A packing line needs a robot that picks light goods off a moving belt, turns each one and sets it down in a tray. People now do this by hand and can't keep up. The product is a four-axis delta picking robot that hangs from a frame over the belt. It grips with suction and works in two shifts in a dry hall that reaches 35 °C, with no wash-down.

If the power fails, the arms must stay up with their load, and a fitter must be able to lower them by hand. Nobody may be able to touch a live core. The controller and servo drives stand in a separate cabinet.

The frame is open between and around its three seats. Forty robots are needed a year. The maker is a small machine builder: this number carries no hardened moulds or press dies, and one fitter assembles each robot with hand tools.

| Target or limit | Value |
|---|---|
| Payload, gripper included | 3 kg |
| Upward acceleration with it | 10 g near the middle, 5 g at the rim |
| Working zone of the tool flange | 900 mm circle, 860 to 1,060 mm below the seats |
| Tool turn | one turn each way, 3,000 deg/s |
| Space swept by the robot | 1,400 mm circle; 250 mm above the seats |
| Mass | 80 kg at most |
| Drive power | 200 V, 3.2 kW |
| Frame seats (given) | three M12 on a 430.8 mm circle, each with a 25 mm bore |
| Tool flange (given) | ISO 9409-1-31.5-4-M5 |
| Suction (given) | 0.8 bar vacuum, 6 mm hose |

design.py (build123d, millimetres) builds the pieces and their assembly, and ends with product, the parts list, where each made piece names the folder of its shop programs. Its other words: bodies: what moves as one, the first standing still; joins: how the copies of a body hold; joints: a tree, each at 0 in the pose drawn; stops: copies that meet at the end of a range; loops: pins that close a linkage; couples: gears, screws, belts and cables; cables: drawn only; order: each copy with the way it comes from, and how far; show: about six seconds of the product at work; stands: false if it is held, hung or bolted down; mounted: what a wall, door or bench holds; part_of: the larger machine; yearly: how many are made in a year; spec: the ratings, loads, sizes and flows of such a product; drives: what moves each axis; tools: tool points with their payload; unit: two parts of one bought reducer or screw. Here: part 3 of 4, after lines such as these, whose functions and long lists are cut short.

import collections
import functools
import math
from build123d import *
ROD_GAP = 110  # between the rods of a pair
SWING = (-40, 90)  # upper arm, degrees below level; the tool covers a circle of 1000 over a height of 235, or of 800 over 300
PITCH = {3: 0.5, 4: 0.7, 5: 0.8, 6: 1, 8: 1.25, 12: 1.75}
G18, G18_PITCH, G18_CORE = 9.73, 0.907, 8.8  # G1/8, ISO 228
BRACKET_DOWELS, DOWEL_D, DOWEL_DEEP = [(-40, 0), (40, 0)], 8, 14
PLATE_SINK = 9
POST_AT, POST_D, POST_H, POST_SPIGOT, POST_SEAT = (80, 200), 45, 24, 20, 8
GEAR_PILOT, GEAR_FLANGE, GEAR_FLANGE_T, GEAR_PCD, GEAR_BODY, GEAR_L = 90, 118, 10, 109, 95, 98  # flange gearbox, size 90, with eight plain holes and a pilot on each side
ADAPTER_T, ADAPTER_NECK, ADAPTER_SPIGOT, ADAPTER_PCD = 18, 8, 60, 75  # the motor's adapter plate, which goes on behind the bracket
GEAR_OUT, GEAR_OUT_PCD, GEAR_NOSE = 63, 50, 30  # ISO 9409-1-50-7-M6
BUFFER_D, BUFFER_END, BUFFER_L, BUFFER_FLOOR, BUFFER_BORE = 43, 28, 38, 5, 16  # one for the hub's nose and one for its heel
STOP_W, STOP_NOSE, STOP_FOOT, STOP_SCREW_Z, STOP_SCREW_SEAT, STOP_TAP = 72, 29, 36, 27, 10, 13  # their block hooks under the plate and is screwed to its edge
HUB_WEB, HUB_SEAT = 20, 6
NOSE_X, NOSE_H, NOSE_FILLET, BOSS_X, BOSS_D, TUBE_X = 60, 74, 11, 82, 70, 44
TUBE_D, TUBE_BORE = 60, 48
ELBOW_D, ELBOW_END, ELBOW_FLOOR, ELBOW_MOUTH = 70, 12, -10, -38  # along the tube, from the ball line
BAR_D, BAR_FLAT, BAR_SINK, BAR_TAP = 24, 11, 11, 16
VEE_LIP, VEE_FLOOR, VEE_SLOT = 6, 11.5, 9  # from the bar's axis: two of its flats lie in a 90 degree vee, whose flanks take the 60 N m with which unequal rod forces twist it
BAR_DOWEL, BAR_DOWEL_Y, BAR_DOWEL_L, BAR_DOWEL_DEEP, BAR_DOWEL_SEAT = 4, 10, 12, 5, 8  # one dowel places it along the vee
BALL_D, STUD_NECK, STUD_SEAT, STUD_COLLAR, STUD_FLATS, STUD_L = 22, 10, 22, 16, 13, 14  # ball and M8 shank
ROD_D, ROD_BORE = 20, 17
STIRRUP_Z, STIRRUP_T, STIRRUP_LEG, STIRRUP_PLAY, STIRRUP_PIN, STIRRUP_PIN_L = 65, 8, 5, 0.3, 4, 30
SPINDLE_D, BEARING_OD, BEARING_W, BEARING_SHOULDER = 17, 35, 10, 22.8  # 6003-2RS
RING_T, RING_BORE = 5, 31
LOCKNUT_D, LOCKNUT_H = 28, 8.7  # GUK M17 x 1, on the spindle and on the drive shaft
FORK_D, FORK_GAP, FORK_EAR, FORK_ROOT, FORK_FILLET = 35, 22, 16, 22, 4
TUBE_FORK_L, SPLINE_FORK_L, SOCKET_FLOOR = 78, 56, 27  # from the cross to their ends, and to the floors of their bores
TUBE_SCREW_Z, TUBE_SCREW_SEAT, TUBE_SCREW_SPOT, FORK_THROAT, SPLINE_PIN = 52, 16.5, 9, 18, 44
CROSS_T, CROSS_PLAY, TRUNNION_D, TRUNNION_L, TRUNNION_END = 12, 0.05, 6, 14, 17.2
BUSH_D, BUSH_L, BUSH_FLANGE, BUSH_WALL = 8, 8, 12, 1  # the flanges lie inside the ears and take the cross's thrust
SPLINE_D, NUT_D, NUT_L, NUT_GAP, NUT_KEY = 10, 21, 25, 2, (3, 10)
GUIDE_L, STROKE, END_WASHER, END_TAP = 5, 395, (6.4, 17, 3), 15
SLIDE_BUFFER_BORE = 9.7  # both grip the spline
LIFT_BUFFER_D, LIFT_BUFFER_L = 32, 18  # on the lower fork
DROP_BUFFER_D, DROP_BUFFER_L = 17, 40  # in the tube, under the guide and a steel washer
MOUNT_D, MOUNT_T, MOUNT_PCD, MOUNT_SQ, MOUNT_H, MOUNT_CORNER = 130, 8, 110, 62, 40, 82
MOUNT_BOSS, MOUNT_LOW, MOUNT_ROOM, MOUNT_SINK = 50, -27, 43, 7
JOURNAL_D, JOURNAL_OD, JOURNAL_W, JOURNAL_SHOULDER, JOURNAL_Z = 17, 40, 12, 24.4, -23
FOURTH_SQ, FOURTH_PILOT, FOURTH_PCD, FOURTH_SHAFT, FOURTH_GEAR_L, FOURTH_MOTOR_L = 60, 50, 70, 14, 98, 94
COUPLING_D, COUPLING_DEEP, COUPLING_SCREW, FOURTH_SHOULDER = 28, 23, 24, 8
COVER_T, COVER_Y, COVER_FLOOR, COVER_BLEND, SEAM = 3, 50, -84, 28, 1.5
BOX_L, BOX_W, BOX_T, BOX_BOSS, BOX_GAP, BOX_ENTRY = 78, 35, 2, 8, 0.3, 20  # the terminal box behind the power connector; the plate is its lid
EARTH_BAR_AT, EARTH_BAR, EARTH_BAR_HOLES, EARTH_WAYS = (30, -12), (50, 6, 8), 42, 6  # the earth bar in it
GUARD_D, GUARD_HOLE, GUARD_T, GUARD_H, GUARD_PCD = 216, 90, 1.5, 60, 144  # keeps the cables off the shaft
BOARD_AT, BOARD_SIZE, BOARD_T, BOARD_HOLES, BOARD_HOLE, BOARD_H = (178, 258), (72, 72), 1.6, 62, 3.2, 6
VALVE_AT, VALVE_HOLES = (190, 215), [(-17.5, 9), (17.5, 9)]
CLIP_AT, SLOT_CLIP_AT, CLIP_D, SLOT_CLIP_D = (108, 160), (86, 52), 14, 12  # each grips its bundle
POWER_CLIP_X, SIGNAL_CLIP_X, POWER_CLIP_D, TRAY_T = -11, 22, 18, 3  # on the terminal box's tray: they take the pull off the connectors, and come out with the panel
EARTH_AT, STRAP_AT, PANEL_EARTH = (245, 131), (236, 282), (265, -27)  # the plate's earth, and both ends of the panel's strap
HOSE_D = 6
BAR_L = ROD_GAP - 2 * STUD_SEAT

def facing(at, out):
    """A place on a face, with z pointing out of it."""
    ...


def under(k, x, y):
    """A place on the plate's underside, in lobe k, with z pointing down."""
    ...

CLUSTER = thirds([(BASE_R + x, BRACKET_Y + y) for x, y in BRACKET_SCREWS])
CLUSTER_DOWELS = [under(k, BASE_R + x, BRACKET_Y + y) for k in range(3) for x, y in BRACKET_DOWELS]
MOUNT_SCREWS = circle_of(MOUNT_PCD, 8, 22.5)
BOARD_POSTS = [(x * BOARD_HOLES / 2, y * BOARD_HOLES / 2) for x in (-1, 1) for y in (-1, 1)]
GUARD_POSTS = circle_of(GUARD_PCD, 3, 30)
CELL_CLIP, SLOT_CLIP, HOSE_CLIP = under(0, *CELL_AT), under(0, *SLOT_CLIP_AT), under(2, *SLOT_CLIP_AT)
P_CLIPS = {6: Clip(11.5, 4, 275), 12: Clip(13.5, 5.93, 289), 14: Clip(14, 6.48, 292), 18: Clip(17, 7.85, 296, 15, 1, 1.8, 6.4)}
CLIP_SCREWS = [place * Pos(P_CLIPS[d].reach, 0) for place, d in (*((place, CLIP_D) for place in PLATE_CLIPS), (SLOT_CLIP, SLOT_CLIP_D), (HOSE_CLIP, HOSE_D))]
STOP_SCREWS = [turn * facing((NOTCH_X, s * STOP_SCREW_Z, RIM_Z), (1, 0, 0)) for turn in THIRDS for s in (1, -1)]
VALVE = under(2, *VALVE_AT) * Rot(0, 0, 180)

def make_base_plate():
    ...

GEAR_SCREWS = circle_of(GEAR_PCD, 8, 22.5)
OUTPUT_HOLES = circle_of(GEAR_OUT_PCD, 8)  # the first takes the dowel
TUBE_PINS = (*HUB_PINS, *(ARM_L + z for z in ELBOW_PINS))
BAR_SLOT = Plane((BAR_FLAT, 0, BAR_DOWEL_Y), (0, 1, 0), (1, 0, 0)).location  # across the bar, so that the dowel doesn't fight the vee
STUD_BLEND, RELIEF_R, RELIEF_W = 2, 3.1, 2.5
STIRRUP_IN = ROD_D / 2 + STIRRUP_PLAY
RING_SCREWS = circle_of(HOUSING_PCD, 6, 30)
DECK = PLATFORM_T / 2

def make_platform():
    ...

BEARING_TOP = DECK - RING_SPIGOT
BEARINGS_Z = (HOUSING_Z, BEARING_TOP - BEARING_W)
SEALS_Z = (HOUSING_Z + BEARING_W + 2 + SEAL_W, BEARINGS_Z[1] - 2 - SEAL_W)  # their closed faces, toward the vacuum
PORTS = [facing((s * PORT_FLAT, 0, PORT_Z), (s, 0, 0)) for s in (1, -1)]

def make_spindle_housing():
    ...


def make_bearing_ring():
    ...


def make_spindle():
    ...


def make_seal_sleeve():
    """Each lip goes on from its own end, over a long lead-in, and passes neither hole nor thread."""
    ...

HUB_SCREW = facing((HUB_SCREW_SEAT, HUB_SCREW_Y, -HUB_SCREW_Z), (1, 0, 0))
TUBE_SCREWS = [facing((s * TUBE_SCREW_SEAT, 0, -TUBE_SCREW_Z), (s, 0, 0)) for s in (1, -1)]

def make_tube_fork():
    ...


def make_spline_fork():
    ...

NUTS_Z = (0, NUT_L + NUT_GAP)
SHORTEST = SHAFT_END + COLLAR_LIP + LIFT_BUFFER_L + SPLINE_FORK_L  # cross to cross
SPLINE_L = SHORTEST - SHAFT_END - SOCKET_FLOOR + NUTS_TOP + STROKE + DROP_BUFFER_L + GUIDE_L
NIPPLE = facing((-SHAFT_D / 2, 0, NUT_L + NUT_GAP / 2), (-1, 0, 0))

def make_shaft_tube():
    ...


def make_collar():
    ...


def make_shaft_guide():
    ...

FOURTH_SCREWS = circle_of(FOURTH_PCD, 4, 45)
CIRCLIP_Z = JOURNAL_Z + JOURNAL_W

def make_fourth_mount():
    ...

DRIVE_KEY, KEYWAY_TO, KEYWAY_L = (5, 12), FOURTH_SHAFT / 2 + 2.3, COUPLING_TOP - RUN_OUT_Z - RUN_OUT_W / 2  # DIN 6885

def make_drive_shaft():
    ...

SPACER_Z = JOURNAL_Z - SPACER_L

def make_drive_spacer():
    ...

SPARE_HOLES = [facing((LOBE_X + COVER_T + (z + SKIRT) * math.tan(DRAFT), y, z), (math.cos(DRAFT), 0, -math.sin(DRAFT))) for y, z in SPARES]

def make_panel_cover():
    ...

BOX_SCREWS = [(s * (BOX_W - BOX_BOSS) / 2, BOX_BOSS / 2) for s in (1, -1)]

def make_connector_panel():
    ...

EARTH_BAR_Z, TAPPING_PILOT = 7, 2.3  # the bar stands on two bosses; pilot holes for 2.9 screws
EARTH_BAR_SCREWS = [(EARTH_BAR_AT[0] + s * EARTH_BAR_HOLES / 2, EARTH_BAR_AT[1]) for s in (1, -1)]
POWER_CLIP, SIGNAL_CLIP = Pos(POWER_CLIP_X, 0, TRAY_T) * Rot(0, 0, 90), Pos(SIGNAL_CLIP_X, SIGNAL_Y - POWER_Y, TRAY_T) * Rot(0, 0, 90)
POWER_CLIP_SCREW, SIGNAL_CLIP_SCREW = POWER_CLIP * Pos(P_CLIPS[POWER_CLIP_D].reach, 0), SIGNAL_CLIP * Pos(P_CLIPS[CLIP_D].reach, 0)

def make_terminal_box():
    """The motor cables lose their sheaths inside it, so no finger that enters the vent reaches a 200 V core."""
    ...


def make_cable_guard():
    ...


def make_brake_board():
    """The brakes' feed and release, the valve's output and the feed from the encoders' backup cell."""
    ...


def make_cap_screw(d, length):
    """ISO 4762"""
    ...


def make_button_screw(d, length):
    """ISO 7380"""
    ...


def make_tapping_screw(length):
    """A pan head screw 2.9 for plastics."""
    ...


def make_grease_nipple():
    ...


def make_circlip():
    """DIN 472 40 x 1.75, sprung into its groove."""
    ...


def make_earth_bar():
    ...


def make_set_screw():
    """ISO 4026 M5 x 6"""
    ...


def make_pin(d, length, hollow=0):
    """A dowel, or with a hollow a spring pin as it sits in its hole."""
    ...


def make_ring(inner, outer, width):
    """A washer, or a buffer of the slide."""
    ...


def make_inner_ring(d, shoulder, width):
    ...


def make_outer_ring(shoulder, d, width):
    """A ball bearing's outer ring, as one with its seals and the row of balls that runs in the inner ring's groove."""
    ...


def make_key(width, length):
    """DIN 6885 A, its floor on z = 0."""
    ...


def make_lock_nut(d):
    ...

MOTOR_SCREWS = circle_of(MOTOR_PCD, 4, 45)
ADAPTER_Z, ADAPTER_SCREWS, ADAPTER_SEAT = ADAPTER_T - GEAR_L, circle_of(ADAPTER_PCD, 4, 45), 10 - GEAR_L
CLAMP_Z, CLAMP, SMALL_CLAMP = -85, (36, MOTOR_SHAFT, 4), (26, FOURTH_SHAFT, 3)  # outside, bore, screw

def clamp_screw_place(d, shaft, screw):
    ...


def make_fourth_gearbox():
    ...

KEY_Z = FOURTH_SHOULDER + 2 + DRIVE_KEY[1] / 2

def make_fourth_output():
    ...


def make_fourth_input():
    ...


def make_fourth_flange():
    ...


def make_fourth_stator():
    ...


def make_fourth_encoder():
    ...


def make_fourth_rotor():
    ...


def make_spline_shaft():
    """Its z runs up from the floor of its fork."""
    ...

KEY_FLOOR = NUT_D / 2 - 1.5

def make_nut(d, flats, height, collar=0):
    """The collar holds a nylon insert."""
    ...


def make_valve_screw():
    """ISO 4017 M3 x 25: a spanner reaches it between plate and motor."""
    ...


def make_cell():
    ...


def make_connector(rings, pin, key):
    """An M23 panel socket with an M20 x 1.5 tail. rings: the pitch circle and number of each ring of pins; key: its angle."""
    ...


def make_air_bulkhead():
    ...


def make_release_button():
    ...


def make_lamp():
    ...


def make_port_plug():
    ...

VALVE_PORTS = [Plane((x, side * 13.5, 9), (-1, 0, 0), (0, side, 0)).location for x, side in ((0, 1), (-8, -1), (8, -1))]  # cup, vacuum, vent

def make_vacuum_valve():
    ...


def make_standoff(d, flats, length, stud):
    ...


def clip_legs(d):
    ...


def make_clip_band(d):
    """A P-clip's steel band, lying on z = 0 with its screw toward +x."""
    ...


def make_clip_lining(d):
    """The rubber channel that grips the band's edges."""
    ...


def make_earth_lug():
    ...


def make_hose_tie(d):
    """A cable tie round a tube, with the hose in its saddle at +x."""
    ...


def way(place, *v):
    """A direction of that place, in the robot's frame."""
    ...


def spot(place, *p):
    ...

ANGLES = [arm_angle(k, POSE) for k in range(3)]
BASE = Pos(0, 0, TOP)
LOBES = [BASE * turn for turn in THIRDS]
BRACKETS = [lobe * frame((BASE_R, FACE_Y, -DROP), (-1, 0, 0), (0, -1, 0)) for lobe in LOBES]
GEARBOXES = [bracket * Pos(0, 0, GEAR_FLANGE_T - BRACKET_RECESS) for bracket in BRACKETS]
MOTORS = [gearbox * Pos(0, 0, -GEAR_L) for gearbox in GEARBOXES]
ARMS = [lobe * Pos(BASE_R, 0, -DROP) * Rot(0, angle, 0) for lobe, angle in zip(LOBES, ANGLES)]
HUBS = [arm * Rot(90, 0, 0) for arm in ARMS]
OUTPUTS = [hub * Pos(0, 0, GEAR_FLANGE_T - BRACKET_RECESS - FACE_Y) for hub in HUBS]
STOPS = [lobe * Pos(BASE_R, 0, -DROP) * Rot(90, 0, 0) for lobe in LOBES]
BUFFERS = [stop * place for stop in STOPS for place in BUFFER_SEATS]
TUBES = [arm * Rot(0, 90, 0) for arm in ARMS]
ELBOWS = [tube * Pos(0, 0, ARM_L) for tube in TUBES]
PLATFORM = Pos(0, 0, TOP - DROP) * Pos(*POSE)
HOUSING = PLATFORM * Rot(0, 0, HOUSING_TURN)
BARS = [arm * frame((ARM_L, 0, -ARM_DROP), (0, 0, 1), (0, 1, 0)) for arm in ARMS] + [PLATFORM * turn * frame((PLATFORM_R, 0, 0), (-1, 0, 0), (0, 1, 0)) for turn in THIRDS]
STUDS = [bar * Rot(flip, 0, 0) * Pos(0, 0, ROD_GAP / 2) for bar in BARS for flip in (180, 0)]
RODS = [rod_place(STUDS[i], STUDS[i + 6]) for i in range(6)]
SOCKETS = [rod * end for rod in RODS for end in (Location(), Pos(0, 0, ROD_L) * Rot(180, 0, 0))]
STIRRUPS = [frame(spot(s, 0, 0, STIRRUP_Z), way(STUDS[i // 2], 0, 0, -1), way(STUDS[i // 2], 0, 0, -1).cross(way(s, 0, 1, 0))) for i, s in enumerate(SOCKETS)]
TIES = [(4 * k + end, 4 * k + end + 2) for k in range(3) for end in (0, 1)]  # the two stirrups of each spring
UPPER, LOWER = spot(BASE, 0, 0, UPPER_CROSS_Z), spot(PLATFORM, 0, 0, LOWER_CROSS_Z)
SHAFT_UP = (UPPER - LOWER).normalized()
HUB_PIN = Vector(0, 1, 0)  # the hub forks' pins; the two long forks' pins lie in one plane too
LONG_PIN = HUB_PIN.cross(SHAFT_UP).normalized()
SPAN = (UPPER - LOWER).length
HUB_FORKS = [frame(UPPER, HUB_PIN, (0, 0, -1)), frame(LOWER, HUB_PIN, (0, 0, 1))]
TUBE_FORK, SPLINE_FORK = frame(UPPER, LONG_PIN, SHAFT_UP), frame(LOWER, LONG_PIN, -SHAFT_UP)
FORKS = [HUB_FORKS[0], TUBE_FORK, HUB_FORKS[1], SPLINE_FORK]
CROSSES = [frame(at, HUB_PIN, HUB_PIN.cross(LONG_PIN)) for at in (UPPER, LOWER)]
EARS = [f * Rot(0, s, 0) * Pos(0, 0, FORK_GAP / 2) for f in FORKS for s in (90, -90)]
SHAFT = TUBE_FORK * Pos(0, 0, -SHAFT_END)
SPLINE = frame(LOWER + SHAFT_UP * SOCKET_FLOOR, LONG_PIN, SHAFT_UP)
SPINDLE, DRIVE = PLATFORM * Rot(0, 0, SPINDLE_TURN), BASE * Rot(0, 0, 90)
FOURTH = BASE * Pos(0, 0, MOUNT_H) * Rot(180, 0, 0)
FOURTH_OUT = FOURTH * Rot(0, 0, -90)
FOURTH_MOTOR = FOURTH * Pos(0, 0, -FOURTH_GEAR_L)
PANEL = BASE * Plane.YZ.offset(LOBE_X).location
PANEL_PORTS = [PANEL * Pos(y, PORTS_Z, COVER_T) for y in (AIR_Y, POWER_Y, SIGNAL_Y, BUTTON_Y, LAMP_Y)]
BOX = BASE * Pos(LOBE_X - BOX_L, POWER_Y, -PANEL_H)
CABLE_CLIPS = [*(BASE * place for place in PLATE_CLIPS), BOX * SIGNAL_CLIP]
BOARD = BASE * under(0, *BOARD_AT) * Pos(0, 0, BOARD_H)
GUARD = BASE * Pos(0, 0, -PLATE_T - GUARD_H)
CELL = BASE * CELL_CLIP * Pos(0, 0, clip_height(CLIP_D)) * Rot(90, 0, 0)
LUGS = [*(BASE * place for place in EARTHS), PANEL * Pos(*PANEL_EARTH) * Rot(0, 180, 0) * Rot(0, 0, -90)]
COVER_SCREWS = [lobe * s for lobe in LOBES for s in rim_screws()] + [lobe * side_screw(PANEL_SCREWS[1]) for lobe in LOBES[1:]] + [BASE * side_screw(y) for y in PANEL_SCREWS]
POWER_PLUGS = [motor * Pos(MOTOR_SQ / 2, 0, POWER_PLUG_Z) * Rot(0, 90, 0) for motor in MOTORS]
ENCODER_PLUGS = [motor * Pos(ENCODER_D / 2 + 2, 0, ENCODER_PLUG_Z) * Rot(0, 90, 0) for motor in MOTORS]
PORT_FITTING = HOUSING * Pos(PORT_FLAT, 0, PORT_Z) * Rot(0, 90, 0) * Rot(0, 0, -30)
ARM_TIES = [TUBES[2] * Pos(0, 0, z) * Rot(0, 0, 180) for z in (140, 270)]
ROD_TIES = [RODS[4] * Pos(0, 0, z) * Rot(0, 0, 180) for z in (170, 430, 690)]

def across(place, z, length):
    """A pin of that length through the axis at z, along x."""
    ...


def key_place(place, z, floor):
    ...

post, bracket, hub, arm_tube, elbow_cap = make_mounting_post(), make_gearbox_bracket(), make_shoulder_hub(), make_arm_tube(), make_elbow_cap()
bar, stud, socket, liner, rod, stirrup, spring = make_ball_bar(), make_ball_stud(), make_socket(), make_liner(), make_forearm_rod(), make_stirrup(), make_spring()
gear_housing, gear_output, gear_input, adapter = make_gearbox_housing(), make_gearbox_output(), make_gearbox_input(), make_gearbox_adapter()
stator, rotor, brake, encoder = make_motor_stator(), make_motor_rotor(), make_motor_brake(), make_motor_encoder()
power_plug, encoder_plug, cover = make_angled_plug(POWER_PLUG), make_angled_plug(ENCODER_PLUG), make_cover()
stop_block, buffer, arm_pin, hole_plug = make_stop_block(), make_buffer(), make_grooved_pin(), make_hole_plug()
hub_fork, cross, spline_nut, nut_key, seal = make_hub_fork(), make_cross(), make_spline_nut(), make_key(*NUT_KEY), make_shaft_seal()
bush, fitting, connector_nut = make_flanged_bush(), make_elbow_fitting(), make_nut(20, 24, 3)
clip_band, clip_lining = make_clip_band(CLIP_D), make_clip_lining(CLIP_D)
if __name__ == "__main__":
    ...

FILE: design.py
    board_post, guard_post, arm_tie, rod_tie = make_standoff(3, 5.5, BOARD_H, 6), make_standoff(4, 7, GUARD_H, 8), make_hose_tie(TUBE_D), make_hose_tie(ROD_D)
    valve_screw, lug, behind = make_valve_screw(), make_earth_lug(), Pos(0, 0, -COVER_T) * Rot(180, 0, 0)
    assembly = Compound(children=[
        BASE * make_base_plate(),  # Base plate-1
        *[lobe * Pos(*POST_AT) * post for lobe in LOBES],  # Mounting post
        *[BASE * under(k, *POST_AT) * make_ring(13, 24, 2.5) for k in range(3)],  # Mounting washer
        *[BASE * under(k, *POST_AT) * Pos(0, 0, 2.5) * make_cap_screw(12, 30) for k in range(3)],  # Mounting bolt
        *[place * bracket for place in BRACKETS],  # Gearbox bracket
        *[BASE * place * Pos(0, 0, -12) * make_pin(DOWEL_D, 24) for place in CLUSTER_DOWELS],  # Bracket dowel
        *[BASE * Pos(x, y, -PLATE_SINK) * make_cap_screw(8, 25) for x, y in CLUSTER],  # Bracket screw
        *[place * stop_block for place in STOPS],  # Stop block
        *[BASE * place * Pos(0, 0, STOP_SCREW_SEAT) * make_cap_screw(8, 30) for place in STOP_SCREWS],  # Block screw
        *[place * buffer for place in BUFFERS],  # Buffer
        *[place * Pos(0, 0, BUFFER_FLOOR) * make_button_screw(8, 16) for place in BUFFERS],  # Stop screw
        *[place * gear_housing for place in GEARBOXES],  # Gearbox housing
        *[place * gear_output for place in OUTPUTS],  # Gearbox output
        *[place * gear_input for place in GEARBOXES],  # Gearbox input
        *[place * clamp_screw_place(*CLAMP) * make_cap_screw(4, 12) for place in GEARBOXES],  # Clamp screw
        *[place * Pos(x, y) * make_cap_screw(5, 25) for place in GEARBOXES for x, y in GEAR_SCREWS],  # Gearbox screw
        *[place * adapter for place in GEARBOXES],  # Gearbox adapter
        *[place * Pos(x, y, ADAPTER_SEAT) * Rot(180, 0, 0) * make_cap_screw(5, 16) for place in GEARBOXES for x, y in ADAPTER_SCREWS],  # Adapter screw
        *[place * stator for place in MOTORS],  # Motor stator
        *[place * rotor for place in MOTORS],  # Motor rotor
        *[place * brake for place in MOTORS],  # Motor brake
        *[place * encoder for place in MOTORS],  # Motor encoder
        *[place * power_plug for place in POWER_PLUGS],  # Motor power plug
        *[place * encoder_plug for place in ENCODER_PLUGS],  # Motor encoder plug
        *[place * Pos(x, y, -10) * Rot(180, 0, 0) * make_cap_screw(6, 20) for place in MOTORS for x, y in MOTOR_SCREWS],  # Motor screw
        *[place * hub for place in HUBS],  # Shoulder hub
        *[place * Pos(*OUTPUT_HOLES[0], GEAR_NOSE - 7) * make_pin(6, 16) for place in OUTPUTS],  # Hub dowel
        *[place * Pos(x, y, GEAR_NOSE + HUB_WEB) * make_cap_screw(6, 30) for place in OUTPUTS for x, y in OUTPUT_HOLES[1:]],  # Hub screw
        *[place * arm_tube for place in TUBES],  # Arm tube
        *[place * elbow_cap for place in ELBOWS],  # Elbow cap
        *[place * facing((0, s * BOSS_D / 2, z), (0, s, 0)) * arm_pin for place in TUBES for s in (-1, 1) for z in TUBE_PINS],  # Arm pin
        *[place * Pos(0, 0, ELBOW_END) * make_button_screw(8, 8) for place in ELBOWS],  # Gauge plug
        *[place * bar for place in BARS],  # Ball bar
        *[place * BAR_SLOT * Pos(0, 0, VEE_FLOOR - BAR_FLAT + BAR_DOWEL_SEAT - BAR_DOWEL_L) * make_pin(BAR_DOWEL, BAR_DOWEL_L) for place in BARS],  # Bar dowel
        *[place * Pos(BAR_SINK - BAR_D / 2, 0, 0) * Rot(0, -90, 0) * make_cap_screw(8, 25) for place in BARS],  # Bar screw
        *[place * stud for place in STUDS],  # Ball stud
        *[place * rod for place in RODS],  # Forearm rod
        *[place * socket for place in SOCKETS],  # Socket
        *[place * Rot(0, 90, 0) * liner for place in SOCKETS],  # Liner
        *[across(place * Rot(0, 0, 90), STIRRUP_Z, STIRRUP_PIN_L) * make_pin(STIRRUP_PIN, STIRRUP_PIN_L) for place in SOCKETS],  # Stirrup pin
        *[place * stirrup for place in STIRRUPS],  # Stirrup
        *[STIRRUPS[a] * Pos(ROD_GAP / 2, 0, 0) * spring for a, _ in TIES],  # Spring
        PLATFORM * make_platform(),  # Platform-1
        HOUSING * make_spindle_housing(),  # Spindle housing-1
        PLATFORM * Pos(0, 0, DECK) * make_bearing_ring(),  # Bearing ring-1
        *[PLATFORM * Pos(x, y, DECK + RING_T) * make_button_screw(4, 35) for x, y in RING_SCREWS],  # Ring screw
        *[PLATFORM * Pos(0, 0, z) * make_outer_ring(BEARING_SHOULDER, BEARING_OD, BEARING_W) for z in BEARINGS_Z],  # Spindle bearing outer
        *[PLATFORM * Pos(0, 0, z) * make_inner_ring(SPINDLE_D, BEARING_SHOULDER, BEARING_W) for z in BEARINGS_Z],  # Spindle bearing inner
        *[PLATFORM * Pos(0, 0, z) * Rot(flip, 0, 0) * seal for z, flip in zip(SEALS_Z, (180, 0))],  # Vacuum seal
        PORT_FITTING * fitting,  # Elbow fitting-1
        HOUSING * PORTS[1] * make_port_plug(),  # Port plug-1
        SPINDLE * make_spindle(),  # Spindle-1
        SPINDLE * make_seal_sleeve(),  # Seal sleeve-1
        SPINDLE * Pos(0, 0, BEARING_TOP) * make_lock_nut(SPINDLE_D),  # Lock nut-1
        *[place * hub_fork for place in HUB_FORKS],  # Hub fork
        *[place * HUB_SCREW * make_cap_screw(6, 20) for place in HUB_FORKS],  # Hub fork screw
        *[place * cross for place in CROSSES],  # Cross
        *[place * bush for place in EARS],  # Fork bush
        *[place * Pos(0, 0, TRUNNION_END - FORK_GAP / 2 - TRUNNION_L) * make_pin(TRUNNION_D, TRUNNION_L) for place in EARS],  # Trunnion
        TUBE_FORK * make_tube_fork(),  # Tube fork-1
        *[TUBE_FORK * place * make_button_screw(4, 6) for place in TUBE_SCREWS],  # Tube screw
        SHAFT * make_shaft_tube(),  # Shaft tube-1
        *[SHAFT * Pos(0, 0, z) * spline_nut for z in NUTS_Z],  # Spline nut
        *[key_place(SHAFT, z + NUT_L / 2, KEY_FLOOR) * nut_key for z in NUTS_Z],  # Spline key
        SHAFT * make_collar(),  # Collar-1
        SHAFT * NIPPLE * make_grease_nipple(),  # Grease nipple-1
        SPLINE * make_spline_shaft(),  # Spline shaft-1
        SPLINE * Pos(0, 0, SPLINE_FORK_L - SOCKET_FLOOR) * make_ring(SLIDE_BUFFER_BORE, LIFT_BUFFER_D, LIFT_BUFFER_L),  # Lift buffer-1
        SPLINE * Pos(0, 0, SPLINE_L - GUIDE_L - DROP_BUFFER_L) * make_ring(SLIDE_BUFFER_BORE, DROP_BUFFER_D, DROP_BUFFER_L),  # Drop buffer-1
        SPLINE * Pos(0, 0, SPLINE_L - GUIDE_L) * make_shaft_guide(),  # Shaft guide-1
        SPLINE * Pos(0, 0, SPLINE_L) * make_ring(*END_WASHER),  # Guide washer-1
        SPLINE * Pos(0, 0, SPLINE_L + END_WASHER[2]) * make_button_screw(6, 16),  # Guide screw-1
        SPLINE_FORK * make_spline_fork(),  # Spline fork-1
        across(SPLINE_FORK, -SPLINE_PIN, 32) * make_pin(4, 32, 2.4),  # Spline pin-1
        BASE * make_fourth_mount(),  # Fourth mount-1
        *[BASE * Pos(x, y, MOUNT_T) * make_cap_screw(6, 20) for x, y in MOUNT_SCREWS],  # Mount screw

        BASE * Pos(0, 0, JOURNAL_Z) * make_outer_ring(JOURNAL_SHOULDER, JOURNAL_OD, JOURNAL_W),  # Drive bearing outer-1
        BASE * Pos(0, 0, JOURNAL_Z) * make_inner_ring(JOURNAL_D, JOURNAL_SHOULDER, JOURNAL_W),  # Drive bearing inner-1
        BASE * Pos(0, 0, CIRCLIP_Z) * make_circlip(),  # Drive circlip-1
        DRIVE * Pos(0, 0, SPACER_Z) * make_drive_spacer(),  # Drive spacer-1
        DRIVE * Pos(0, 0, SPACER_Z) * Rot(180, 0, 0) * make_lock_nut(JOURNAL_D),  # Drive nut-1
        DRIVE * make_drive_shaft(),  # Drive shaft-1
        key_place(FOURTH_OUT, KEY_Z, FOURTH_SHAFT / 2 - 3) * make_key(*DRIVE_KEY),  # Drive key-1
        DRIVE * facing((0, FOURTH_SHAFT / 2 + 6, COUPLING_SCREW), (0, 1, 0)) * make_set_screw(),  # Drive set screw-1
        FOURTH * make_fourth_gearbox(),  # Fourth gearbox housing-1
        FOURTH_OUT * make_fourth_output(),  # Fourth gearbox output-1
        FOURTH * make_fourth_input(),  # Fourth gearbox input-1
        FOURTH * clamp_screw_place(*SMALL_CLAMP) * make_cap_screw(3, 8),  # Fourth clamp screw-1
        *[BASE * Pos(x, y, MOUNT_SINK) * Rot(180, 0, 0) * make_cap_screw(5, 40) for x, y in FOURTH_SCREWS],  # Fourth gearbox screw
        FOURTH_MOTOR * make_fourth_flange(),  # Fourth motor flange-1
        FOURTH_MOTOR * make_fourth_stator(),  # Fourth motor stator-1
        FOURTH_MOTOR * make_fourth_encoder(),  # Fourth motor encoder-1
        FOURTH_MOTOR * make_fourth_rotor(),  # Fourth motor rotor-1
        *[FOURTH_MOTOR * Pos(x, y, -6) * Rot(180, 0, 0) * make_cap_screw(5, 16) for x, y in FOURTH_SCREWS],  # Fourth motor screw
        LOBES[0] * make_panel_cover(),  # Panel cover-1
        *[BASE * place * hole_plug for place in SPARE_HOLES],  # Hole plug
        *[lobe * cover for lobe in LOBES[1:]],  # Cover
        *[place * Pos(0, 0, COVER_T) * make_button_screw(4, 10) for place in COVER_SCREWS],  # Cover screw
        PANEL * make_connector_panel(),  # Connector panel-1
        PANEL_PORTS[0] * make_air_bulkhead(),  # Vacuum inlet-1
        PANEL_PORTS[0] * behind * make_nut(14, 17, 3),  # Vacuum inlet nut-1
        PANEL_PORTS[1] * make_connector([(14, 9), (6.5, 3), (0, 1)], 1.5, 0),  # Power connector-1
        PANEL_PORTS[2] * make_connector([(14.5, 15), (9, 8), (3.5, 3)], 1, 120),  # Signal connector-1
        *[place * behind * connector_nut for place in PANEL_PORTS[1:3]],  # Connector nut
        BOX * make_terminal_box(),  # Terminal box-1
        *[BOX * facing((BOX_L + COVER_T, y, z), (1, 0, 0)) * make_tapping_screw(13) for y, z in BOX_SCREWS],  # Box screw
        BOX * Pos(*EARTH_BAR_AT, EARTH_BAR_Z) * make_earth_bar(),  # Earth bar-1
        *[BOX * Pos(x, y, EARTH_BAR_Z + EARTH_BAR[2]) * make_tapping_screw(13) for x, y in EARTH_BAR_SCREWS],  # Earth bar screw
        PANEL_PORTS[3] * make_release_button(),  # Brake release button-1
        PANEL_PORTS[3] * behind * make_nut(16, 19, 2.5),  # Button nut-1
        PANEL_PORTS[4] * make_lamp(),  # Brake lamp-1
        PANEL_PORTS[4] * behind * make_nut(8, 10, 3),  # Lamp nut-1
        BOARD * make_brake_board(),  # Brake board-1
        *[BOARD * Pos(x, y, -BOARD_H) * board_post for x, y in BOARD_POSTS],  # Board standoff
        *[BOARD * Pos(x, y, BOARD_T) * make_cap_screw(3, 6) for x, y in BOARD_POSTS],  # Board screw
        GUARD * make_cable_guard(),  # Cable guard-1
        *[BASE * under(0, x, y) * guard_post for x, y in GUARD_POSTS],  # Guard standoff
        *[GUARD * Pos(x, y, -GUARD_T) * Rot(180, 0, 0) * make_button_screw(4, 8) for x, y in GUARD_POSTS],  # Guard screw
        BASE * VALVE * make_vacuum_valve(),  # Vacuum valve-1
        *[BASE * VALVE * Pos(x, y, 18) * valve_screw for x, y in VALVE_HOLES],  # Valve screw
        *[BASE * VALVE * port * fitting for port in VALVE_PORTS[:2]],  # Valve fitting
        *[place * clip_band for place in CABLE_CLIPS],  # Cable clip
        *[place * clip_lining for place in CABLE_CLIPS],  # Cable clip lining
        BOX * POWER_CLIP * make_clip_band(POWER_CLIP_D),  # Power clip-1
        BOX * POWER_CLIP * make_clip_lining(POWER_CLIP_D),  # Power clip lining-1
        BASE * SLOT_CLIP * make_clip_band(SLOT_CLIP_D),  # Slot clip-1
        BASE * SLOT_CLIP * make_clip_lining(SLOT_CLIP_D),  # Slot clip lining-1
        BASE * HOSE_CLIP * make_clip_band(HOSE_D),  # Hose clip-1
        BASE * HOSE_CLIP * make_clip_lining(HOSE_D),  # Hose clip lining-1
        *[BASE * place * Pos(0, 0, clip_legs(CLIP_D)) * make_button_screw(5, 10) for place in CLIP_SCREWS],  # Clip screw
        BOX * POWER_CLIP_SCREW * Pos(0, 0, clip_legs(POWER_CLIP_D)) * make_cap_screw(6, 14),  # Power clip screw-1
        BOX * POWER_CLIP_SCREW * Pos(0, 0, -TRAY_T - 1.6) * make_ring(6.4, 18, 1.6),  # Power clip washer-1
        BOX * POWER_CLIP_SCREW * Pos(0, 0, -TRAY_T - 1.6) * Rot(180, 0, 0) * make_nut(6, 10, 5.2, 1.8),  # Power clip nut-1
        BOX * SIGNAL_CLIP_SCREW * Pos(0, 0, clip_legs(CLIP_D)) * make_button_screw(5, 12),  # Signal clip screw-1
        BOX * SIGNAL_CLIP_SCREW * Pos(0, 0, -TRAY_T - 1) * make_ring(5.3, 15, 1),  # Signal clip washer-1
        BOX * SIGNAL_CLIP_SCREW * Pos(0, 0, -TRAY_T - 1) * Rot(180, 0, 0) * make_nut(5, 8, 4.7, 1.5),  # Signal clip nut-1
        CELL * make_cell(),  # Encoder cell-1
        *[place * lug for place in LUGS],  # Earth lug
        *[place * Pos(0, 0, 0.8) * make_ring(5.1, 9.2, 1.2) for place in LUGS],  # Earth washer
        *[place * Pos(0, 0, 2) * make_button_screw(5, 10) for place in LUGS[:2]],  # Earth screw
        PANEL * Pos(*PANEL_EARTH, COVER_T) * make_button_screw(5, 12),  # Earth stud-1
        LUGS[2] * Pos(0, 0, 2) * make_nut(5, 8, 4.7),  # Earth nut-1
        *[place * arm_tie for place in ARM_TIES],  # Arm hose tie
        *[place * rod_tie for place in ROD_TIES],  # Rod hose tie
    ])


# ================================================================ the product
ALU, BLACK, STAINLESS = "aluminium 6061-T6", "black anodised", "stainless steel"
SERVO = "AC servo motor 200 V 1 kW, 3.18 N m, 3000 rpm, 100 square, with 24 V brake of 3.9 N m, absolute encoder and plugs"
REDUCER = "planetary gearbox 21:1, two stages, flange output 63, 110 N m rated, 200 N m peak, 3 arcmin"
SMALL_SERVO = "AC servo motor 200 V 200 W, 0.64 N m, 3000 rpm, 60 square, with absolute encoder"
SMALL_REDUCER = "planetary gearbox 5:1, 60 square, keyed shaft 14, 40 N m"
BALL_SPLINE = "ball spline 10 with two keyed nuts 21 x 25, 7.8 N m running, 14 N m static, ends machined to order"
MOTOR_TORQUE, FOURTH_TORQUE, MOTOR_RPM, GEAR_EFFICIENCY = 3.18, 0.64, 3000, 0.94


def made(material, finish, name, **more):
    return name, {"folder": name.lower().replace(" ", "_"), "material": material, "finish": finish, **more}


def unit(bought, material, finish, grams, *threads, **more):
    return {"bought": bought, "material": material, "finish": finish, "grams": grams, **({"threads": list(threads)} if threads else {}), **more}


def p_clip(name, d, band, lining):
    bought = f"P-clip {d} mm, band {P_CLIPS[d].width} wide, rubber-lined steel, M{int(P_CLIPS[d].hole)}"
    return {name: unit(bought, "zinc steel", "zinc steel", band), f"{name} lining": unit(bought, "rubber", "black rubber", lining, flexible=True)}


def thread(male, d, z0, z1, at=(0, 0), pitch=None):
    return {"male": male, "d": d, "pitch": pitch or PITCH[d], "from": [*at, z0], "to": [*at, z1]}


def lock_nut(d):
    return unit(f"self-locking bearing nut GUK M{d} x 1, {LOCKNUT_D} x {LOCKNUT_H}", "steel", "bright steel", 19, thread(False, d, 0, LOCKNUT_H, pitch=1))


def clamp_thread(d, shaft, screw):
    place = clamp_screw_place(d, shaft, screw)
    return {"male": False, "d": screw, "pitch": PITCH[screw], "from": spot(place, 0, 0, -screw - 0.5), "to": spot(place, 0, 0, -3.4 * screw)}


def copies(name, *numbers):
    return [f"{name}-{n}" for n in numbers]


def share(name, each, k):
    """The copies of group k, where each group has so many."""
    return copies(name, *range(each * k + 1, each * k + each + 1))


def put(names, direction=None, travel=30, **more):
    names = [names] if isinstance(names, str) else names
    return {"put": names, **({"from": direction, "travel": travel} if direction is not None else {}), **more}


def out_of(place, sign=1):
    return way(place, 0, 0, sign)


def hinge(name, on, moves, at, axis, span=None):
    return {"name": name, "type": "hinge", "on": on, "moves": moves, "at": at, "axis": axis, **({"range": span} if span else {})}


def either_way(limit, drawn=0):
    return [round(side * limit - drawn, 1) for side in (-1, 1)]


PIECES = {
    **dict([
        made(ALU, BLACK, "Base plate"), made("free-cutting steel 11SMnPb30", "zinc steel", "Mounting post"), made(ALU, BLACK, "Gearbox bracket"),
        made(ALU, BLACK, "Shoulder hub"), made(ALU, BLACK, "Stop block"), made(ALU, BLACK, "Elbow cap"),
        made("aluminium 7075-T6", BLACK, "Ball bar", threads=[thread(False, 8, s * BAR_L / 2, s * (BAR_L / 2 - BAR_TAP)) for s in (1, -1)]),
        made("stainless steel 420", STAINLESS, "Ball stud", threads=[thread(True, 8, -STUD_SEAT - RELIEF_W, -STUD_SEAT - STUD_L)]),
        made("aluminium 7075-T6", BLACK, "Socket"), made("acetal (POM)", "#d8c9a0 plastic", "Liner"), made("acetal (POM)", "white plastic", "Stirrup"),
        made(ALU, BLACK, "Platform"), made(ALU, BLACK, "Spindle housing"), made(ALU, BLACK, "Bearing ring"),
        made("alloy steel 42CrMo4", "blackened steel", "Spindle"), made("aluminium 7075-T6", BLACK, "Hub fork"), made("aluminium 7075-T6", BLACK, "Tube fork"),
        made("aluminium 7075-T6", BLACK, "Spline fork"), made("alloy steel 42CrMo4", "blackened steel", "Cross"), made(ALU, BLACK, "Shaft tube"), made(ALU, BLACK, "Collar"),
        made("acetal (POM)", "white plastic", "Shaft guide"), made(ALU, "aluminium", "Fourth mount"), made("alloy steel 42CrMo4", "blackened steel", "Drive shaft"),
        made("ABS", "white plastic", "Cover"), made("ABS", "white plastic", "Panel cover"), made("aluminium 5052-H32", "white paint", "Connector panel"),
        made("aluminium 5052-H32", "white paint", "Cable guard"), made("FR4", "green", "Brake board"), made("steel C45", "blackened steel", "Drive spacer"),
        made("stainless steel 420", STAINLESS, "Seal sleeve"), made("ABS V0", "black plastic", "Terminal box"),
    ]),
    "Arm tube": unit("woven carbon fibre tube 60 x 48, cut to 285.5 and cross-drilled 6", "carbon fibre", "#2a2a2e plastic", 450),
    "Forearm rod": unit("high-modulus carbon fibre tube 20 x 17, cut to 648", "carbon fibre", "#222226 plastic", 88),
    "Spring": unit("extension spring 2.5 x 18, 8 coils, open hooks, free length 44.2, fitted 57.8, 200 N", "stainless spring steel 17-7PH", STAINLESS, 18),
    "Gearbox housing": unit(REDUCER, "steel", "aluminium", 2580, *(thread(False, 5, ADAPTER_Z, ADAPTER_Z + 11, p) for p in ADAPTER_SCREWS)),
    "Gearbox adapter": unit("motor adapter plate for a size 90 flange unit: 100 square, pilot 95, four M6 on 115", "aluminium", "aluminium", 320,
                            *(thread(False, 6, -GEAR_L, ADAPTER_Z - ADAPTER_NECK, p) for p in MOTOR_SCREWS)),
    "Gearbox output": unit(REDUCER, "steel", "bright steel", 750, *(thread(False, 6, GEAR_NOSE, GEAR_NOSE - 12, p) for p in OUTPUT_HOLES[1:])),
    "Gearbox input": unit(REDUCER, "steel", "bright steel", 250, clamp_thread(*CLAMP)),
    "Motor stator": unit(SERVO, "steel and copper", "dark grey paint", 2900),
    "Motor rotor": unit(SERVO, "steel", "bright steel", 1050),
    "Motor brake": unit(SERVO, "steel and copper", "dark grey paint", 1000),
    "Motor encoder": unit(SERVO, "aluminium", "grey paint", 250),
    "Motor power plug": unit(SERVO, "zinc", "dark grey paint", 70),
    "Motor encoder plug": unit(SERVO, "zinc", "dark grey paint", 35),
    "Fourth gearbox housing": unit(SMALL_REDUCER, "steel", "black paint", 900, *(thread(False, 5, *z, p) for p in FOURTH_SCREWS for z in ((0, -12), (-FOURTH_GEAR_L, 14 - FOURTH_GEAR_L)))),
    "Fourth gearbox output": unit(SMALL_REDUCER, "steel", "bright steel", 280),
    "Fourth gearbox input": unit(SMALL_REDUCER, "steel", "bright steel", 90, clamp_thread(*SMALL_CLAMP)),
    "Fourth motor flange": unit(SMALL_SERVO, "aluminium", "aluminium", 100),
    "Fourth motor stator": unit(SMALL_SERVO, "steel and copper", "black paint", 520),
    "Fourth motor encoder": unit(SMALL_SERVO, "pbt", "black plastic", 70),
    "Fourth motor rotor": unit(SMALL_SERVO, "steel", "bright steel", 260),
    "Spline shaft": unit(BALL_SPLINE, "hardened shaft steel", "bright steel", 305, thread(False, 6, SPLINE_L, SPLINE_L - END_TAP)),
    "Spline nut": unit(BALL_SPLINE, "bearing steel", "bright steel", 38),
    "Spline key": unit("parallel key DIN6885 A 3 x 3 x 10, steel C45", "steel C45", "blackened steel", 0.7),
    "Drive key": unit("parallel key DIN6885 A 5 x 5 x 12, steel C45", "steel C45", "bright steel", 2.1),
    "Fork bush": unit("flanged composite bush 6 x 8 x 8, flange 12 x 1", "mild steel strip with sintered bronze and PTFE lining", "tin-plated steel", 1.7),
    "Trunnion": unit("hardened dowel pin 6 h6 x 14, steel", "hardened steel", "bright steel", 3.1),
    "Spline pin": unit("slotted spring pin ISO 8752 4 x 32, heavy duty", "spring steel", "blackened steel", 2),
    "Spindle bearing outer": {"bought": "BEARING 6003"}, "Spindle bearing inner": {"bought": "BEARING 6003"},
    "Drive bearing outer": {"bought": "BEARING 6203"}, "Drive bearing inner": {"bought": "BEARING 6203"},
    "Drive circlip": unit("bore circlip DIN 472 40 x 1.75, groove 42.5 x 1.85", "spring steel", "blackened spring steel", 5.3, flexible=True),
    "Vacuum seal": unit("rotary shaft seal 22 x 32 x 7, PTFE lip in a stainless case, for dry running, vacuum to 10 bar", "PTFE", STAINLESS, 9),
    "Lock nut": lock_nut(SPINDLE_D), "Drive nut": lock_nut(JOURNAL_D),
    "Buffer": unit("axial profile damper 43 x 38 for M8, stroke 18, 112 J a stroke, 157 J in an emergency stop", "TPE", "black rubber", 34),
    "Lift buffer": unit("polyurethane spring tube 32 x 9.7, 90 Shore A, cut to 18", "TPU", "black rubber", 16),
    "Drop buffer": unit("polyurethane spring tube 17 x 9.7, 95 Shore A, cut to 40", "TPU", "black rubber", 7),
    "Guide washer": unit("heavy hardened washer DIN 6340, 6.4 x 17 x 3", "hardened steel", "blackened steel", 4.6),
    "Grease nipple": unit("drive-in funnel grease nipple, shank 3 x 2, brass", "brass", "brass", 0.3),
    "Arm pin": unit("grooved pin 5 x 10, round head, steel, ISO 8746", "mild steel", "brass", 2.4),
    "Hole plug": unit("hole plug 10 mm, domed head 13, 7 deep, panel 3", "pa66", "black plastic", 0.4),
    "Earth bar": unit("brass earth bar 6 x 8 x 50, six screw terminals to 4 mm2", "brass", "brass", 19),
    "Elbow fitting": unit("push-in elbow G1/8, 6 mm tube, swivelling, 10 bar", "brass", "black plastic", 13, thread(True, G18, 0, -6, pitch=G18_PITCH)),
    "Valve fitting": unit("push-in elbow G1/8, 6 mm tube, swivelling, 10 bar", "brass", "black plastic", 13, thread(True, G18, 0, -6, pitch=G18_PITCH)),
    "Port plug": unit("hexagon screw plug G1/8 with sealing ring", "brass", "blackened steel", 12, thread(True, G18, 0, -6, pitch=G18_PITCH)),
    "Vacuum valve": unit("direct-acting vacuum solenoid valve 3/2, G1/8, 24 V DC 3 W", "aluminium", "aluminium", 106,
                         *({"male": False, "d": G18, "pitch": G18_PITCH, "from": p.position, "to": spot(p, 0, 0, -8)} for p in VALVE_PORTS)),
    "Vacuum inlet": unit("push-in bulkhead union M14 x 1, 6 mm tube", "brass", "nickel", 22, thread(True, 14, 0, -20, pitch=1)),
    "Vacuum inlet nut": unit("hex lock nut M14x1", "brass", "nickel", 3, thread(False, 14, 0, 3, pitch=1)),
    "Power connector": unit("M23 keyed panel connector, 12 pins and earth, 250 V, 8 A and 20 A for 3 s", "zinc", "dark grey paint", 55, thread(True, 20, 0, -10, pitch=1.5)),
    "Signal connector": unit("M23 keyed panel connector, 26 pins, key at 120 degrees, shielded, 50 V 3 A", "zinc", "nickel", 50, thread(True, 20, 0, -10, pitch=1.5)),
    "Connector nut": unit("connector jam nut M20x1.5", "brass", "nickel", 5, thread(False, 20, 0, 3, pitch=1.5)),
    "Brake release button": unit("panel push button 16 mm, momentary, flush, 3 A", "stainless steel 304", STAINLESS, 16, thread(True, 16, 0, -15, pitch=1)),
    "Button nut": unit("hex lock nut M16x1, 19 across flats, 2.5 high", "brass", "nickel", 2.6, thread(False, 16, 0, 2.5, pitch=1)),
    "Brake lamp": unit("panel indicator lamp 8 mm, LED, 24 V DC, amber", "brass", "#d8a820 plastic", 4.5, thread(True, 8, 0, -16, pitch=0.75)),
    "Lamp nut": unit("hex panel nut M8x0.75", "brass", "nickel", 0.8, thread(False, 8, 0, 3, pitch=0.75)),
    "Board standoff": unit("brass board spacer M3 x 6 with stud", "brass", "brass", 1.4, thread(True, 3, 0, -6), thread(False, 3, BOARD_H, 1)),
    "Guard standoff": unit("male-female hexagon standoff M4 x 60 + 8, 7 across flats, brass", "brass", "brass", 21, thread(True, 4, 0, -8), thread(False, 4, GUARD_H, GUARD_H - 10)),
    **p_clip("Cable clip", CLIP_D, 6.3, 1.5), **p_clip("Power clip", POWER_CLIP_D, 12.4, 2.5), **p_clip("Slot clip", SLOT_CLIP_D, 5.9, 1.3), **p_clip("Hose clip", HOSE_D, 4.4, 0.7),
    "Encoder cell": unit("primary lithium cell ER14505, 3.6 V 2.4 Ah, sleeved, with lead and keyed plug", "steel", "#5b3a8c plastic", 19),
    "Earth washer": unit("spring lock washer M5, DIN 127 B, 5.1 x 9.2 x 1.2", "zinc steel", "zinc steel", 0.4),
    "Earth lug": unit("bare tube lug M5 for 2.5 mm2", "copper, tinned", "tin", 0.9),
    "Arm hose tie": unit("cable tie 4 x 250 with hose saddle, nylon", "pa66", "black plastic", 1.2, flexible=True),
    "Rod hose tie": unit("cable tie 4 x 120 with hose saddle, nylon", "pa66", "black plastic", 0.6, flexible=True),
    "Mounting bolt": {"bought": "ISO4762 M12x30"}, "Mounting washer": {"bought": "ISO7089 M12"},
    "Bracket dowel": {"bought": "ISO2338 8x24"}, "Hub dowel": {"bought": "ISO2338 6x16"}, "Bar dowel": {"bought": "ISO2338 4x12"},
    "Stirrup pin": {"bought": "ISO2338 4x30"}, "Box screw": {"bought": "TAPPING 2.9x13", "finish": STAINLESS}, "Earth bar screw": {"bought": "TAPPING 2.9x13"},
    "Stop screw": {"bought": "ISO7380 M8x16", "finish": "blackened steel"}, "Block screw": {"bought": "ISO4762 M8x30", "finish": "blackened steel"},
    "Tube screw": {"bought": "ISO7380 M4x6", "finish": "blackened steel"},
    "Hub fork screw": {"bought": "ISO4762 M6x20", "finish": "blackened steel"},
    "Bracket screw": {"bought": "ISO4762 M8x25"}, "Bar screw": {"bought": "ISO4762 M8x25"}, "Gearbox screw": {"bought": "ISO4762 M5x25", "finish": "blackened steel"},
    "Motor screw": {"bought": "ISO4762 M6x20"}, "Mount screw": {"bought": "ISO4762 M6x20"}, "Hub screw": {"bought": "ISO4762 M6x30", "finish": "blackened steel"},
    "Adapter screw": {"bought": "ISO4762 M5x16"}, "Gauge plug": {"bought": "ISO7380 M8x8", "finish": STAINLESS},
    "Ring screw": {"bought": "ISO7380 M4x35"}, "Guide screw": {"bought": "ISO7380 M6x16"}, "Drive set screw": {"bought": "ISO4026 M5x6"},
    "Fourth gearbox screw": {"bought": "ISO4762 M5x40"}, "Fourth motor screw": {"bought": "ISO4762 M5x16"},
    "Cover screw": {"bought": "ISO7380 M4x10", "finish": STAINLESS}, "Guard screw": {"bought": "ISO7380 M4x8", "finish": STAINLESS},
    "Clamp screw": {"bought": "ISO4762 M4x12"}, "Fourth clamp screw": {"bought": "ISO4762 M3x8"},
    "Board screw": {"bought": "ISO4762 M3x6"}, "Valve screw": {"bought": "ISO4017 M3x25"}, "Clip screw": {"bought": "ISO7380 M5x10"},
    "Power clip screw": {"bought": "ISO4762 M6x14"}, "Power clip nut": {"bought": "ISO7040 M6"}, "Signal clip screw": {"bought": "ISO7380 M5x12"}, "Signal clip nut": {"bought": "ISO7040 M5"},
    "Power clip washer": unit("large or penny washer ISO7093 M6, 18 x 1.6, zinc steel", "mild steel", "zinc steel", 2.8),
    "Signal clip washer": unit("large or penny washer ISO7093 M5, 15 x 1, zinc steel", "mild steel", "zinc steel", 1.2),
    "Earth screw": {"bought": "ISO7380 M5x10"}, "Earth stud": {"bought": "ISO7380 M5x12", "finish": STAINLESS}, "Earth nut": {"bought": "ISO4032 M5"},
}


def bar_copies(b):
    return [f"Ball bar-{b + 1}", f"Bar screw-{b + 1}", f"Bar dowel-{b + 1}", *share("Ball stud", 2, b)]


BODIES = {
    "base": ["Base plate-1"],
    **{f"rotor {k + 1}": [f"Motor rotor-{k + 1}", f"Gearbox input-{k + 1}", f"Clamp screw-{k + 1}"] for k in range(3)},
    **{f"arm {k + 1}": [*(f"{name}-{k + 1}" for name in ("Shoulder hub", "Gearbox output", "Hub dowel", "Arm tube", "Elbow cap", "Gauge plug")), *share("Hub screw", 7, k),
                        *share("Arm pin", 8, k), *bar_copies(k), *(copies("Arm hose tie", 1, 2) if k == 2 else [])] for k in range(3)},
    **{f"rod {i + 1}": [f"Forearm rod-{i + 1}", *share("Socket", 2, i), *share("Liner", 2, i), *share("Stirrup pin", 2, i), *(copies("Rod hose tie", 1, 2, 3) if i == 4 else [])] for i in range(6)},
    **{f"spring unit {i + 1}": [f"Stirrup-{a + 1}", f"Stirrup-{b + 1}", f"Spring-{i + 1}"] for i, (a, b) in enumerate(TIES)},
    "platform": ["Platform-1", "Spindle housing-1", "Bearing ring-1", "Elbow fitting-1", "Port plug-1", *share("Ring screw", 6, 0), *copies("Spindle bearing outer", 1, 2),
                 *copies("Vacuum seal", 1, 2), *(name for b in (3, 4, 5) for name in bar_copies(b))],
    "spindle": ["Spindle-1", "Seal sleeve-1", "Lock nut-1", *copies("Spindle bearing inner", 1, 2), "Hub fork-2", "Hub fork screw-2", *share("Fork bush", 2, 2)],
    "fourth rotor": ["Fourth motor rotor-1", "Fourth gearbox input-1", "Fourth clamp screw-1"],
    "drive shaft": ["Drive shaft-1", "Fourth gearbox output-1", "Drive key-1", "Drive set screw-1", "Drive bearing inner-1", "Drive spacer-1", "Drive nut-1", "Hub fork-1", "Hub fork screw-1", *share("Fork bush", 2, 0)],
    "upper cross": ["Cross-1", *share("Trunnion", 4, 0)],
    "shaft tube": ["Shaft tube-1", "Tube fork-1", *copies("Tube screw", 1, 2), "Collar-1", "Grease nipple-1", *copies("Spline nut", 1, 2), *copies("Spline key", 1, 2), *share("Fork bush", 2, 1)],
    "spline shaft": ["Spline shaft-1", "Spline fork-1", "Spline pin-1", "Lift buffer-1", "Drop buffer-1", "Shaft guide-1", "Guide washer-1", "Guide screw-1", *share("Fork bush", 2, 3)],
    "lower cross": ["Cross-2", *share("Trunnion", 4, 1)],
}

FORK_NAMES = ["Hub fork-1", "Tube fork-1", "Hub fork-2", "Spline fork-1"]
BAR_SEATS = copies("Elbow cap", 1, 2, 3) + ["Platform-1"] * 3
# Screws and ball studs go in with medium threadlocker, those in or on plastics with a nylon patch; earth threads and their seats stay bare. A bar screw is tightened to 20 kN.
# Carbon tubes are bonded with epoxy; the centre tube's fork, collar, nuts and keys with retaining compound, which heat lets go.
JOINS = [
    *([f"Bracket dowel-{i + 1}", f"Gearbox bracket-{i // 2 + 1}", "press"] for i in range(6)),
    *([f"Hub dowel-{k}", f"Gearbox output-{k}", "press"] for k in (1, 2, 3)),
    *([f"Motor rotor-{k}", f"Gearbox input-{k}", "clamp"] for k in (1, 2, 3)),
    ["Fourth motor rotor-1", "Fourth gearbox input-1", "clamp"],
    *([f"Arm tube-{k}", f"{end}-{k}", "glue"] for k in (1, 2, 3) for end in ("Shoulder hub", "Elbow cap")),
    *([f"Arm pin-{i + 1}", f"{'Shoulder hub' if i % 4 < 2 else 'Elbow cap'}-{i // 8 + 1}", "press"] for i in range(24)),
    *([f"Bar dowel-{i + 1}", BAR_SEATS[i], "press"] for i in range(6)),
    *([f"Socket-{i + 1}", f"Forearm rod-{i // 2 + 1}", "glue"] for i in range(12)),
    *([f"{name}-{i}", f"Socket-{i}", join] for i in range(1, 13) for name, join in (("Liner", "snap"), ("Stirrup pin", "press"))),
    *([f"Spring-{i + 1}", f"Stirrup-{s + 1}", "linked"] for i, pair in enumerate(TIES) for s in pair),
    *([name, "Spindle housing-1", "press"] for name in ("Spindle bearing outer-2", *copies("Vacuum seal", 1, 2))), ["Spindle bearing inner-1", "Spindle-1", "press"],
    ["Drive bearing outer-1", "Fourth mount-1", "press"], ["Drive circlip-1", "Fourth mount-1", "snap"],
    *([f"Fork bush-{i + 1}", FORK_NAMES[i // 2], "press"] for i in range(8)),
    *([f"Trunnion-{i + 1}", f"Cross-{i // 4 + 1}", "press"] for i in range(8)),
    ["Hub fork-1", "Drive shaft-1", "clamp"], ["Hub fork-2", "Spindle-1", "clamp"],
    ["Spline pin-1", "Spline fork-1", "press"], ["Grease nipple-1", "Shaft tube-1", "press"],
    *([name, "Spline shaft-1", "press"] for name in ("Lift buffer-1", "Drop buffer-1")),
    *([name, "Panel cover-1", "snap"] for name in copies("Hole plug", 1, 2)),
    *([name, "Shaft tube-1", "glue"] for name in ("Tube fork-1", "Collar-1", *copies("Spline nut", 1, 2), *copies("Spline key", 1, 2))),
    ["Encoder cell-1", "Cable clip lining-3", "clamp"],
    *([name, "Arm tube-3", "tie"] for name in copies("Arm hose tie", 1, 2)), *([name, "Forearm rod-5", "tie"] for name in copies("Rod hose tie", 1, 2, 3)),
]

AXES = [way(lobe, 0, 1, 0) for lobe in LOBES]
SIDE_SWING, CROSS_SWING = 40, 45  # each way from square
CROSS_TILT, CROSS_LEAN = math.degrees(math.atan2(SHAFT_UP.X, SHAFT_UP.Z)), -math.degrees(math.asin(SHAFT_UP.Y))
STIRRUP_TILTS = [math.degrees(math.asin(way(stirrup, 0, 0, 1).dot(way(socket, 1, 0, 0)))) for stirrup, socket in zip(STIRRUPS, SOCKETS)]
BALL_RANGE = {"tilt": either_way(SIDE_SWING), "lean": either_way(SIDE_SWING), "turn": [-90, 55]}
# How far one shoulder can go depends on the other two: the controller keeps the platform inside what the slide and the ball joints allow.
JOINTS = [
    *(hinge(f"shoulder {k + 1}", "base", f"arm {k + 1}", ARMS[k].position, AXES[k], [round(a - ANGLES[k], 1) for a in SWING]) for k in range(3)),
    hinge("axis 4", "base", "drive shaft", UPPER, (0, 0, 1), [-360, 360]),
    *(hinge(f"motor {k + 1}", "base", f"rotor {k + 1}", MOTORS[k].position, AXES[k]) for k in range(3)),
    hinge("motor 4", "base", "fourth rotor", FOURTH_MOTOR.position, (0, 0, 1)),
    *({"name": f"elbow {i + 1}", "type": "ball", "on": f"arm {i // 2 + 1}", "moves": f"rod {i + 1}", "at": STUDS[i].position, "axis": AXES[i // 2], "range": BALL_RANGE} for i in range(6)),
    {"name": "wrist", "type": "ball", "on": "rod 1", "moves": "platform", "at": STUDS[6].position, "axis": AXES[0], "range": BALL_RANGE},
    *(hinge(f"stirrup {i + 1}", f"rod {a // 2 + 1}", f"spring unit {i + 1}", STIRRUPS[a].position, way(STIRRUPS[a], 0, 1, 0), either_way(SIDE_SWING, STIRRUP_TILTS[a])) for i, (a, _) in enumerate(TIES)),
    hinge("upper cross a", "drive shaft", "upper cross", UPPER, HUB_PIN, either_way(CROSS_SWING, CROSS_TILT)),
    hinge("upper cross b", "upper cross", "shaft tube", UPPER, LONG_PIN, either_way(CROSS_SWING, CROSS_LEAN)),
    {"name": "telescope", "type": "slide", "on": "shaft tube", "moves": "spline shaft", "at": SHAFT.position, "axis": -SHAFT_UP, "range": [SHORTEST - SPAN, SHORTEST + STROKE - SPAN]},
    hinge("lower cross b", "spline shaft", "lower cross", LOWER, LONG_PIN, either_way(CROSS_SWING, -CROSS_LEAN)),
    hinge("tool", "platform", "spindle", PLATFORM.position, (0, 0, 1)),
]
LOOPS = [
    *({"between": [f"rod {i + 1}", "platform"], "type": "ball", "at": STUDS[i + 6].position, "axis": AXES[i // 2]} for i in range(1, 6)),
    *({"between": [f"spring unit {i + 1}", f"rod {b // 2 + 1}"], "at": spot(STIRRUPS[b], 0, leg, 0), "axis": way(STIRRUPS[b], 0, 1, 0)}
      for i, (_, b) in enumerate(TIES) for leg in (STIRRUP_IN + 2, -STIRRUP_IN - 2)),
    *({"between": ["lower cross", "spindle"], "at": spot(ear, 0, 0, BUSH_L / 2 - BUSH_WALL), "axis": HUB_PIN} for ear in EARS[4:6]),
]

ABOVE, BELOW = (0, 0, 1), (0, 0, -1)


def bar_steps(b):
    toward = way(BARS[b], -1, 0, 0)
    return [put(f"Bar dowel-{b + 1}", toward), put(f"Ball bar-{b + 1}", toward), put(f"Bar screw-{b + 1}", toward),
            *(put(f"Ball stud-{i + 1}", out_of(STUDS[i])) for i in (2 * b, 2 * b + 1))]


def drive_steps(k):
    n, front, back = k + 1, -AXES[k], AXES[k]
    return [
        {"group": f"bracket {n}", "steps": [put(f"Gearbox bracket-{n}"), put(share("Bracket dowel", 2, k), ABOVE),
                                            put([f"Gearbox {part}-{n}" for part in ("housing", "output", "input")], front, 110), put(share("Gearbox screw", 8, k), front, 45),
                                            put(f"Gearbox adapter-{n}", back), put(share("Adapter screw", 4, k), back)]},
        put(f"@bracket {n}", BELOW), put(share("Bracket screw", 8, k), ABOVE, 40),
        put([f"Motor {part}-{n}" for part in ("stator", "rotor", "brake", "encoder", "power plug", "encoder plug")], back, 60), put(share("Motor screw", 4, k), back),
        put(f"Clamp screw-{n}", BELOW, 65),
        put(f"Hub dowel-{n}", front),
    ]


def stop_steps(k):
    bench = [put(f"{name}-{i + 1}", out_of(BUFFERS[i]), 55) for i in (2 * k, 2 * k + 1) for name in ("Buffer", "Stop screw")]
    outward = way(LOBES[k], 1, 0, 0)
    return [{"group": f"stop {k + 1}", "steps": [put(f"Stop block-{k + 1}"), *bench]}, put(f"@stop {k + 1}", outward, 110), put(share("Block screw", 2, k), outward, 45)]


def arm_steps(k):
    n, front, along = k + 1, -AXES[k], out_of(TUBES[k])
    return [
        {"group": f"upper arm {n}", "steps": [put(f"Shoulder hub-{n}"), put(f"Arm tube-{n}", along, 50), put(f"Elbow cap-{n}", along, 40),
                                              put(share("Arm pin", 4, 2 * k), front, 20), put(share("Arm pin", 4, 2 * k + 1), -front, 20), put(f"Gauge plug-{n}", along), *bar_steps(k)]},
        put(f"@upper arm {n}", front, 20), put(share("Hub screw", 7, k), front, 85),
    ]


def rod_steps(i):
    """The sockets are bonded in a length jig; the stirrups' pins are pressed in to a stop, with the neck in a V-block."""
    bench = [put(f"Forearm rod-{i + 1}")]
    for j in (2 * i, 2 * i + 1):
        bench += [put(f"Socket-{j + 1}", out_of(SOCKETS[j], -1)), put(f"Liner-{j + 1}", way(SOCKETS[j], 1, 0, 0), 15),
                  put(f"Stirrup-{j + 1}", way(STIRRUPS[j], 1, 0, 0)), put(f"Stirrup pin-{j + 1}", way(SOCKETS[j], 0, 1, 0), 35)]
    return [{"group": f"forearm {i + 1}", "steps": bench}, put(f"@forearm {i + 1}", way(RODS[i], -1, 0, 0), 16)]


def pair_steps(k):
    """Both rods of a pair are sprung before the next pair is hung. A puller draws each spring 3 past its fitted length, and its open hooks go in unbent"""
    return [*rod_steps(2 * k), *rod_steps(2 * k + 1), *(put(name, in_place="opened") for name in share("Spring", 2, k))]


def fork_steps(f):
    """The bushes are drawn into the ears from inside."""
    return [put(f"Fork bush-{i + 1}", path=[out_of(EARS[i], -1) * BUSH_L, out_of(FORKS[f]) * 20]) for i in (2 * f, 2 * f + 1)]


def hub_fork_steps(n, side):
    return [{"group": f"hub fork {n}", "steps": [put(f"Hub fork-{n}"), *fork_steps(2 * n - 2)]}, put(f"@hub fork {n}", side), *trunnion_steps(2 * n - 2)]


def clip_step(name, n, side):
    return put([f"{name} clip-{n}", f"{name} clip lining-{n}"], side)


def trunnion_steps(f):
    return [put(f"Trunnion-{i + 1}", out_of(EARS[i]), 18) for i in (2 * f, 2 * f + 1)]


ORDER = [
    put("Base plate-1"), put(copies("Mounting post", 1, 2, 3), ABOVE), put(copies("Mounting washer", 1, 2, 3), BELOW), put(copies("Mounting bolt", 1, 2, 3), BELOW, 40),
    put(share("Board standoff", 4, 0), BELOW), put("Brake board-1", BELOW), put(share("Board screw", 4, 0), BELOW),
    {"group": "valve", "steps": [put("Vacuum valve-1"), *(put(f"Valve fitting-{i + 1}", out_of(VALVE * VALVE_PORTS[i])) for i in (0, 1))]},
    put("@valve", BELOW), put(copies("Valve screw", 1, 2), BELOW),
    *(put(copies(name, 1, 2), BELOW) for name in ("Earth lug", "Earth washer", "Earth screw")),
    *(step for k in range(3) for step in (*stop_steps(k), *drive_steps(k))),
    {"group": "fourth gear", "steps": [put([f"Fourth gearbox {part}-1" for part in ("housing", "output", "input")]), put("Drive key-1", way(FOURTH_OUT, 1, 0, 0), 10)]},

    {"group": "fourth drive", "steps": [put("Fourth mount-1"), put(["Drive bearing outer-1", "Drive bearing inner-1"], ABOVE, 70), put("Drive circlip-1", ABOVE, 60),
                                        put("Drive shaft-1", ABOVE, 110), put("Drive spacer-1", BELOW, 40), put("Drive nut-1", BELOW, 40), put("@fourth gear", ABOVE, 35),
                                        put(share("Fourth gearbox screw", 4, 0), BELOW, 50), put("Drive set screw-1", way(DRIVE, 0, 1, 0), 30)]},
    put("@fourth drive", ABOVE, 70), put(share("Mount screw", len(MOUNT_SCREWS), 0), ABOVE),
    put([f"Fourth motor {part}-1" for part in ("flange", "stator", "encoder", "rotor")], ABOVE, 40), put(share("Fourth motor screw", 4, 0), ABOVE),
    put("Fourth clamp screw-1", way(FOURTH, 0, 1, 0), 45),
    # The cables are wired to the panel and clipped to its tray on the bench; the plate's clips close round them once they are laid and plugged into the motors.
    {"group": "box", "steps": [put("Terminal box-1"), put("Earth bar-1", ABOVE), put(copies("Earth bar screw", 1, 2), ABOVE), clip_step("Power", 1, ABOVE), clip_step("Cable", 4, ABOVE),
                               put(["Power clip screw-1", "Signal clip screw-1"], ABOVE), *(put([f"Power clip {part}-1", f"Signal clip {part}-1"], BELOW) for part in ("washer", "nut"))]},
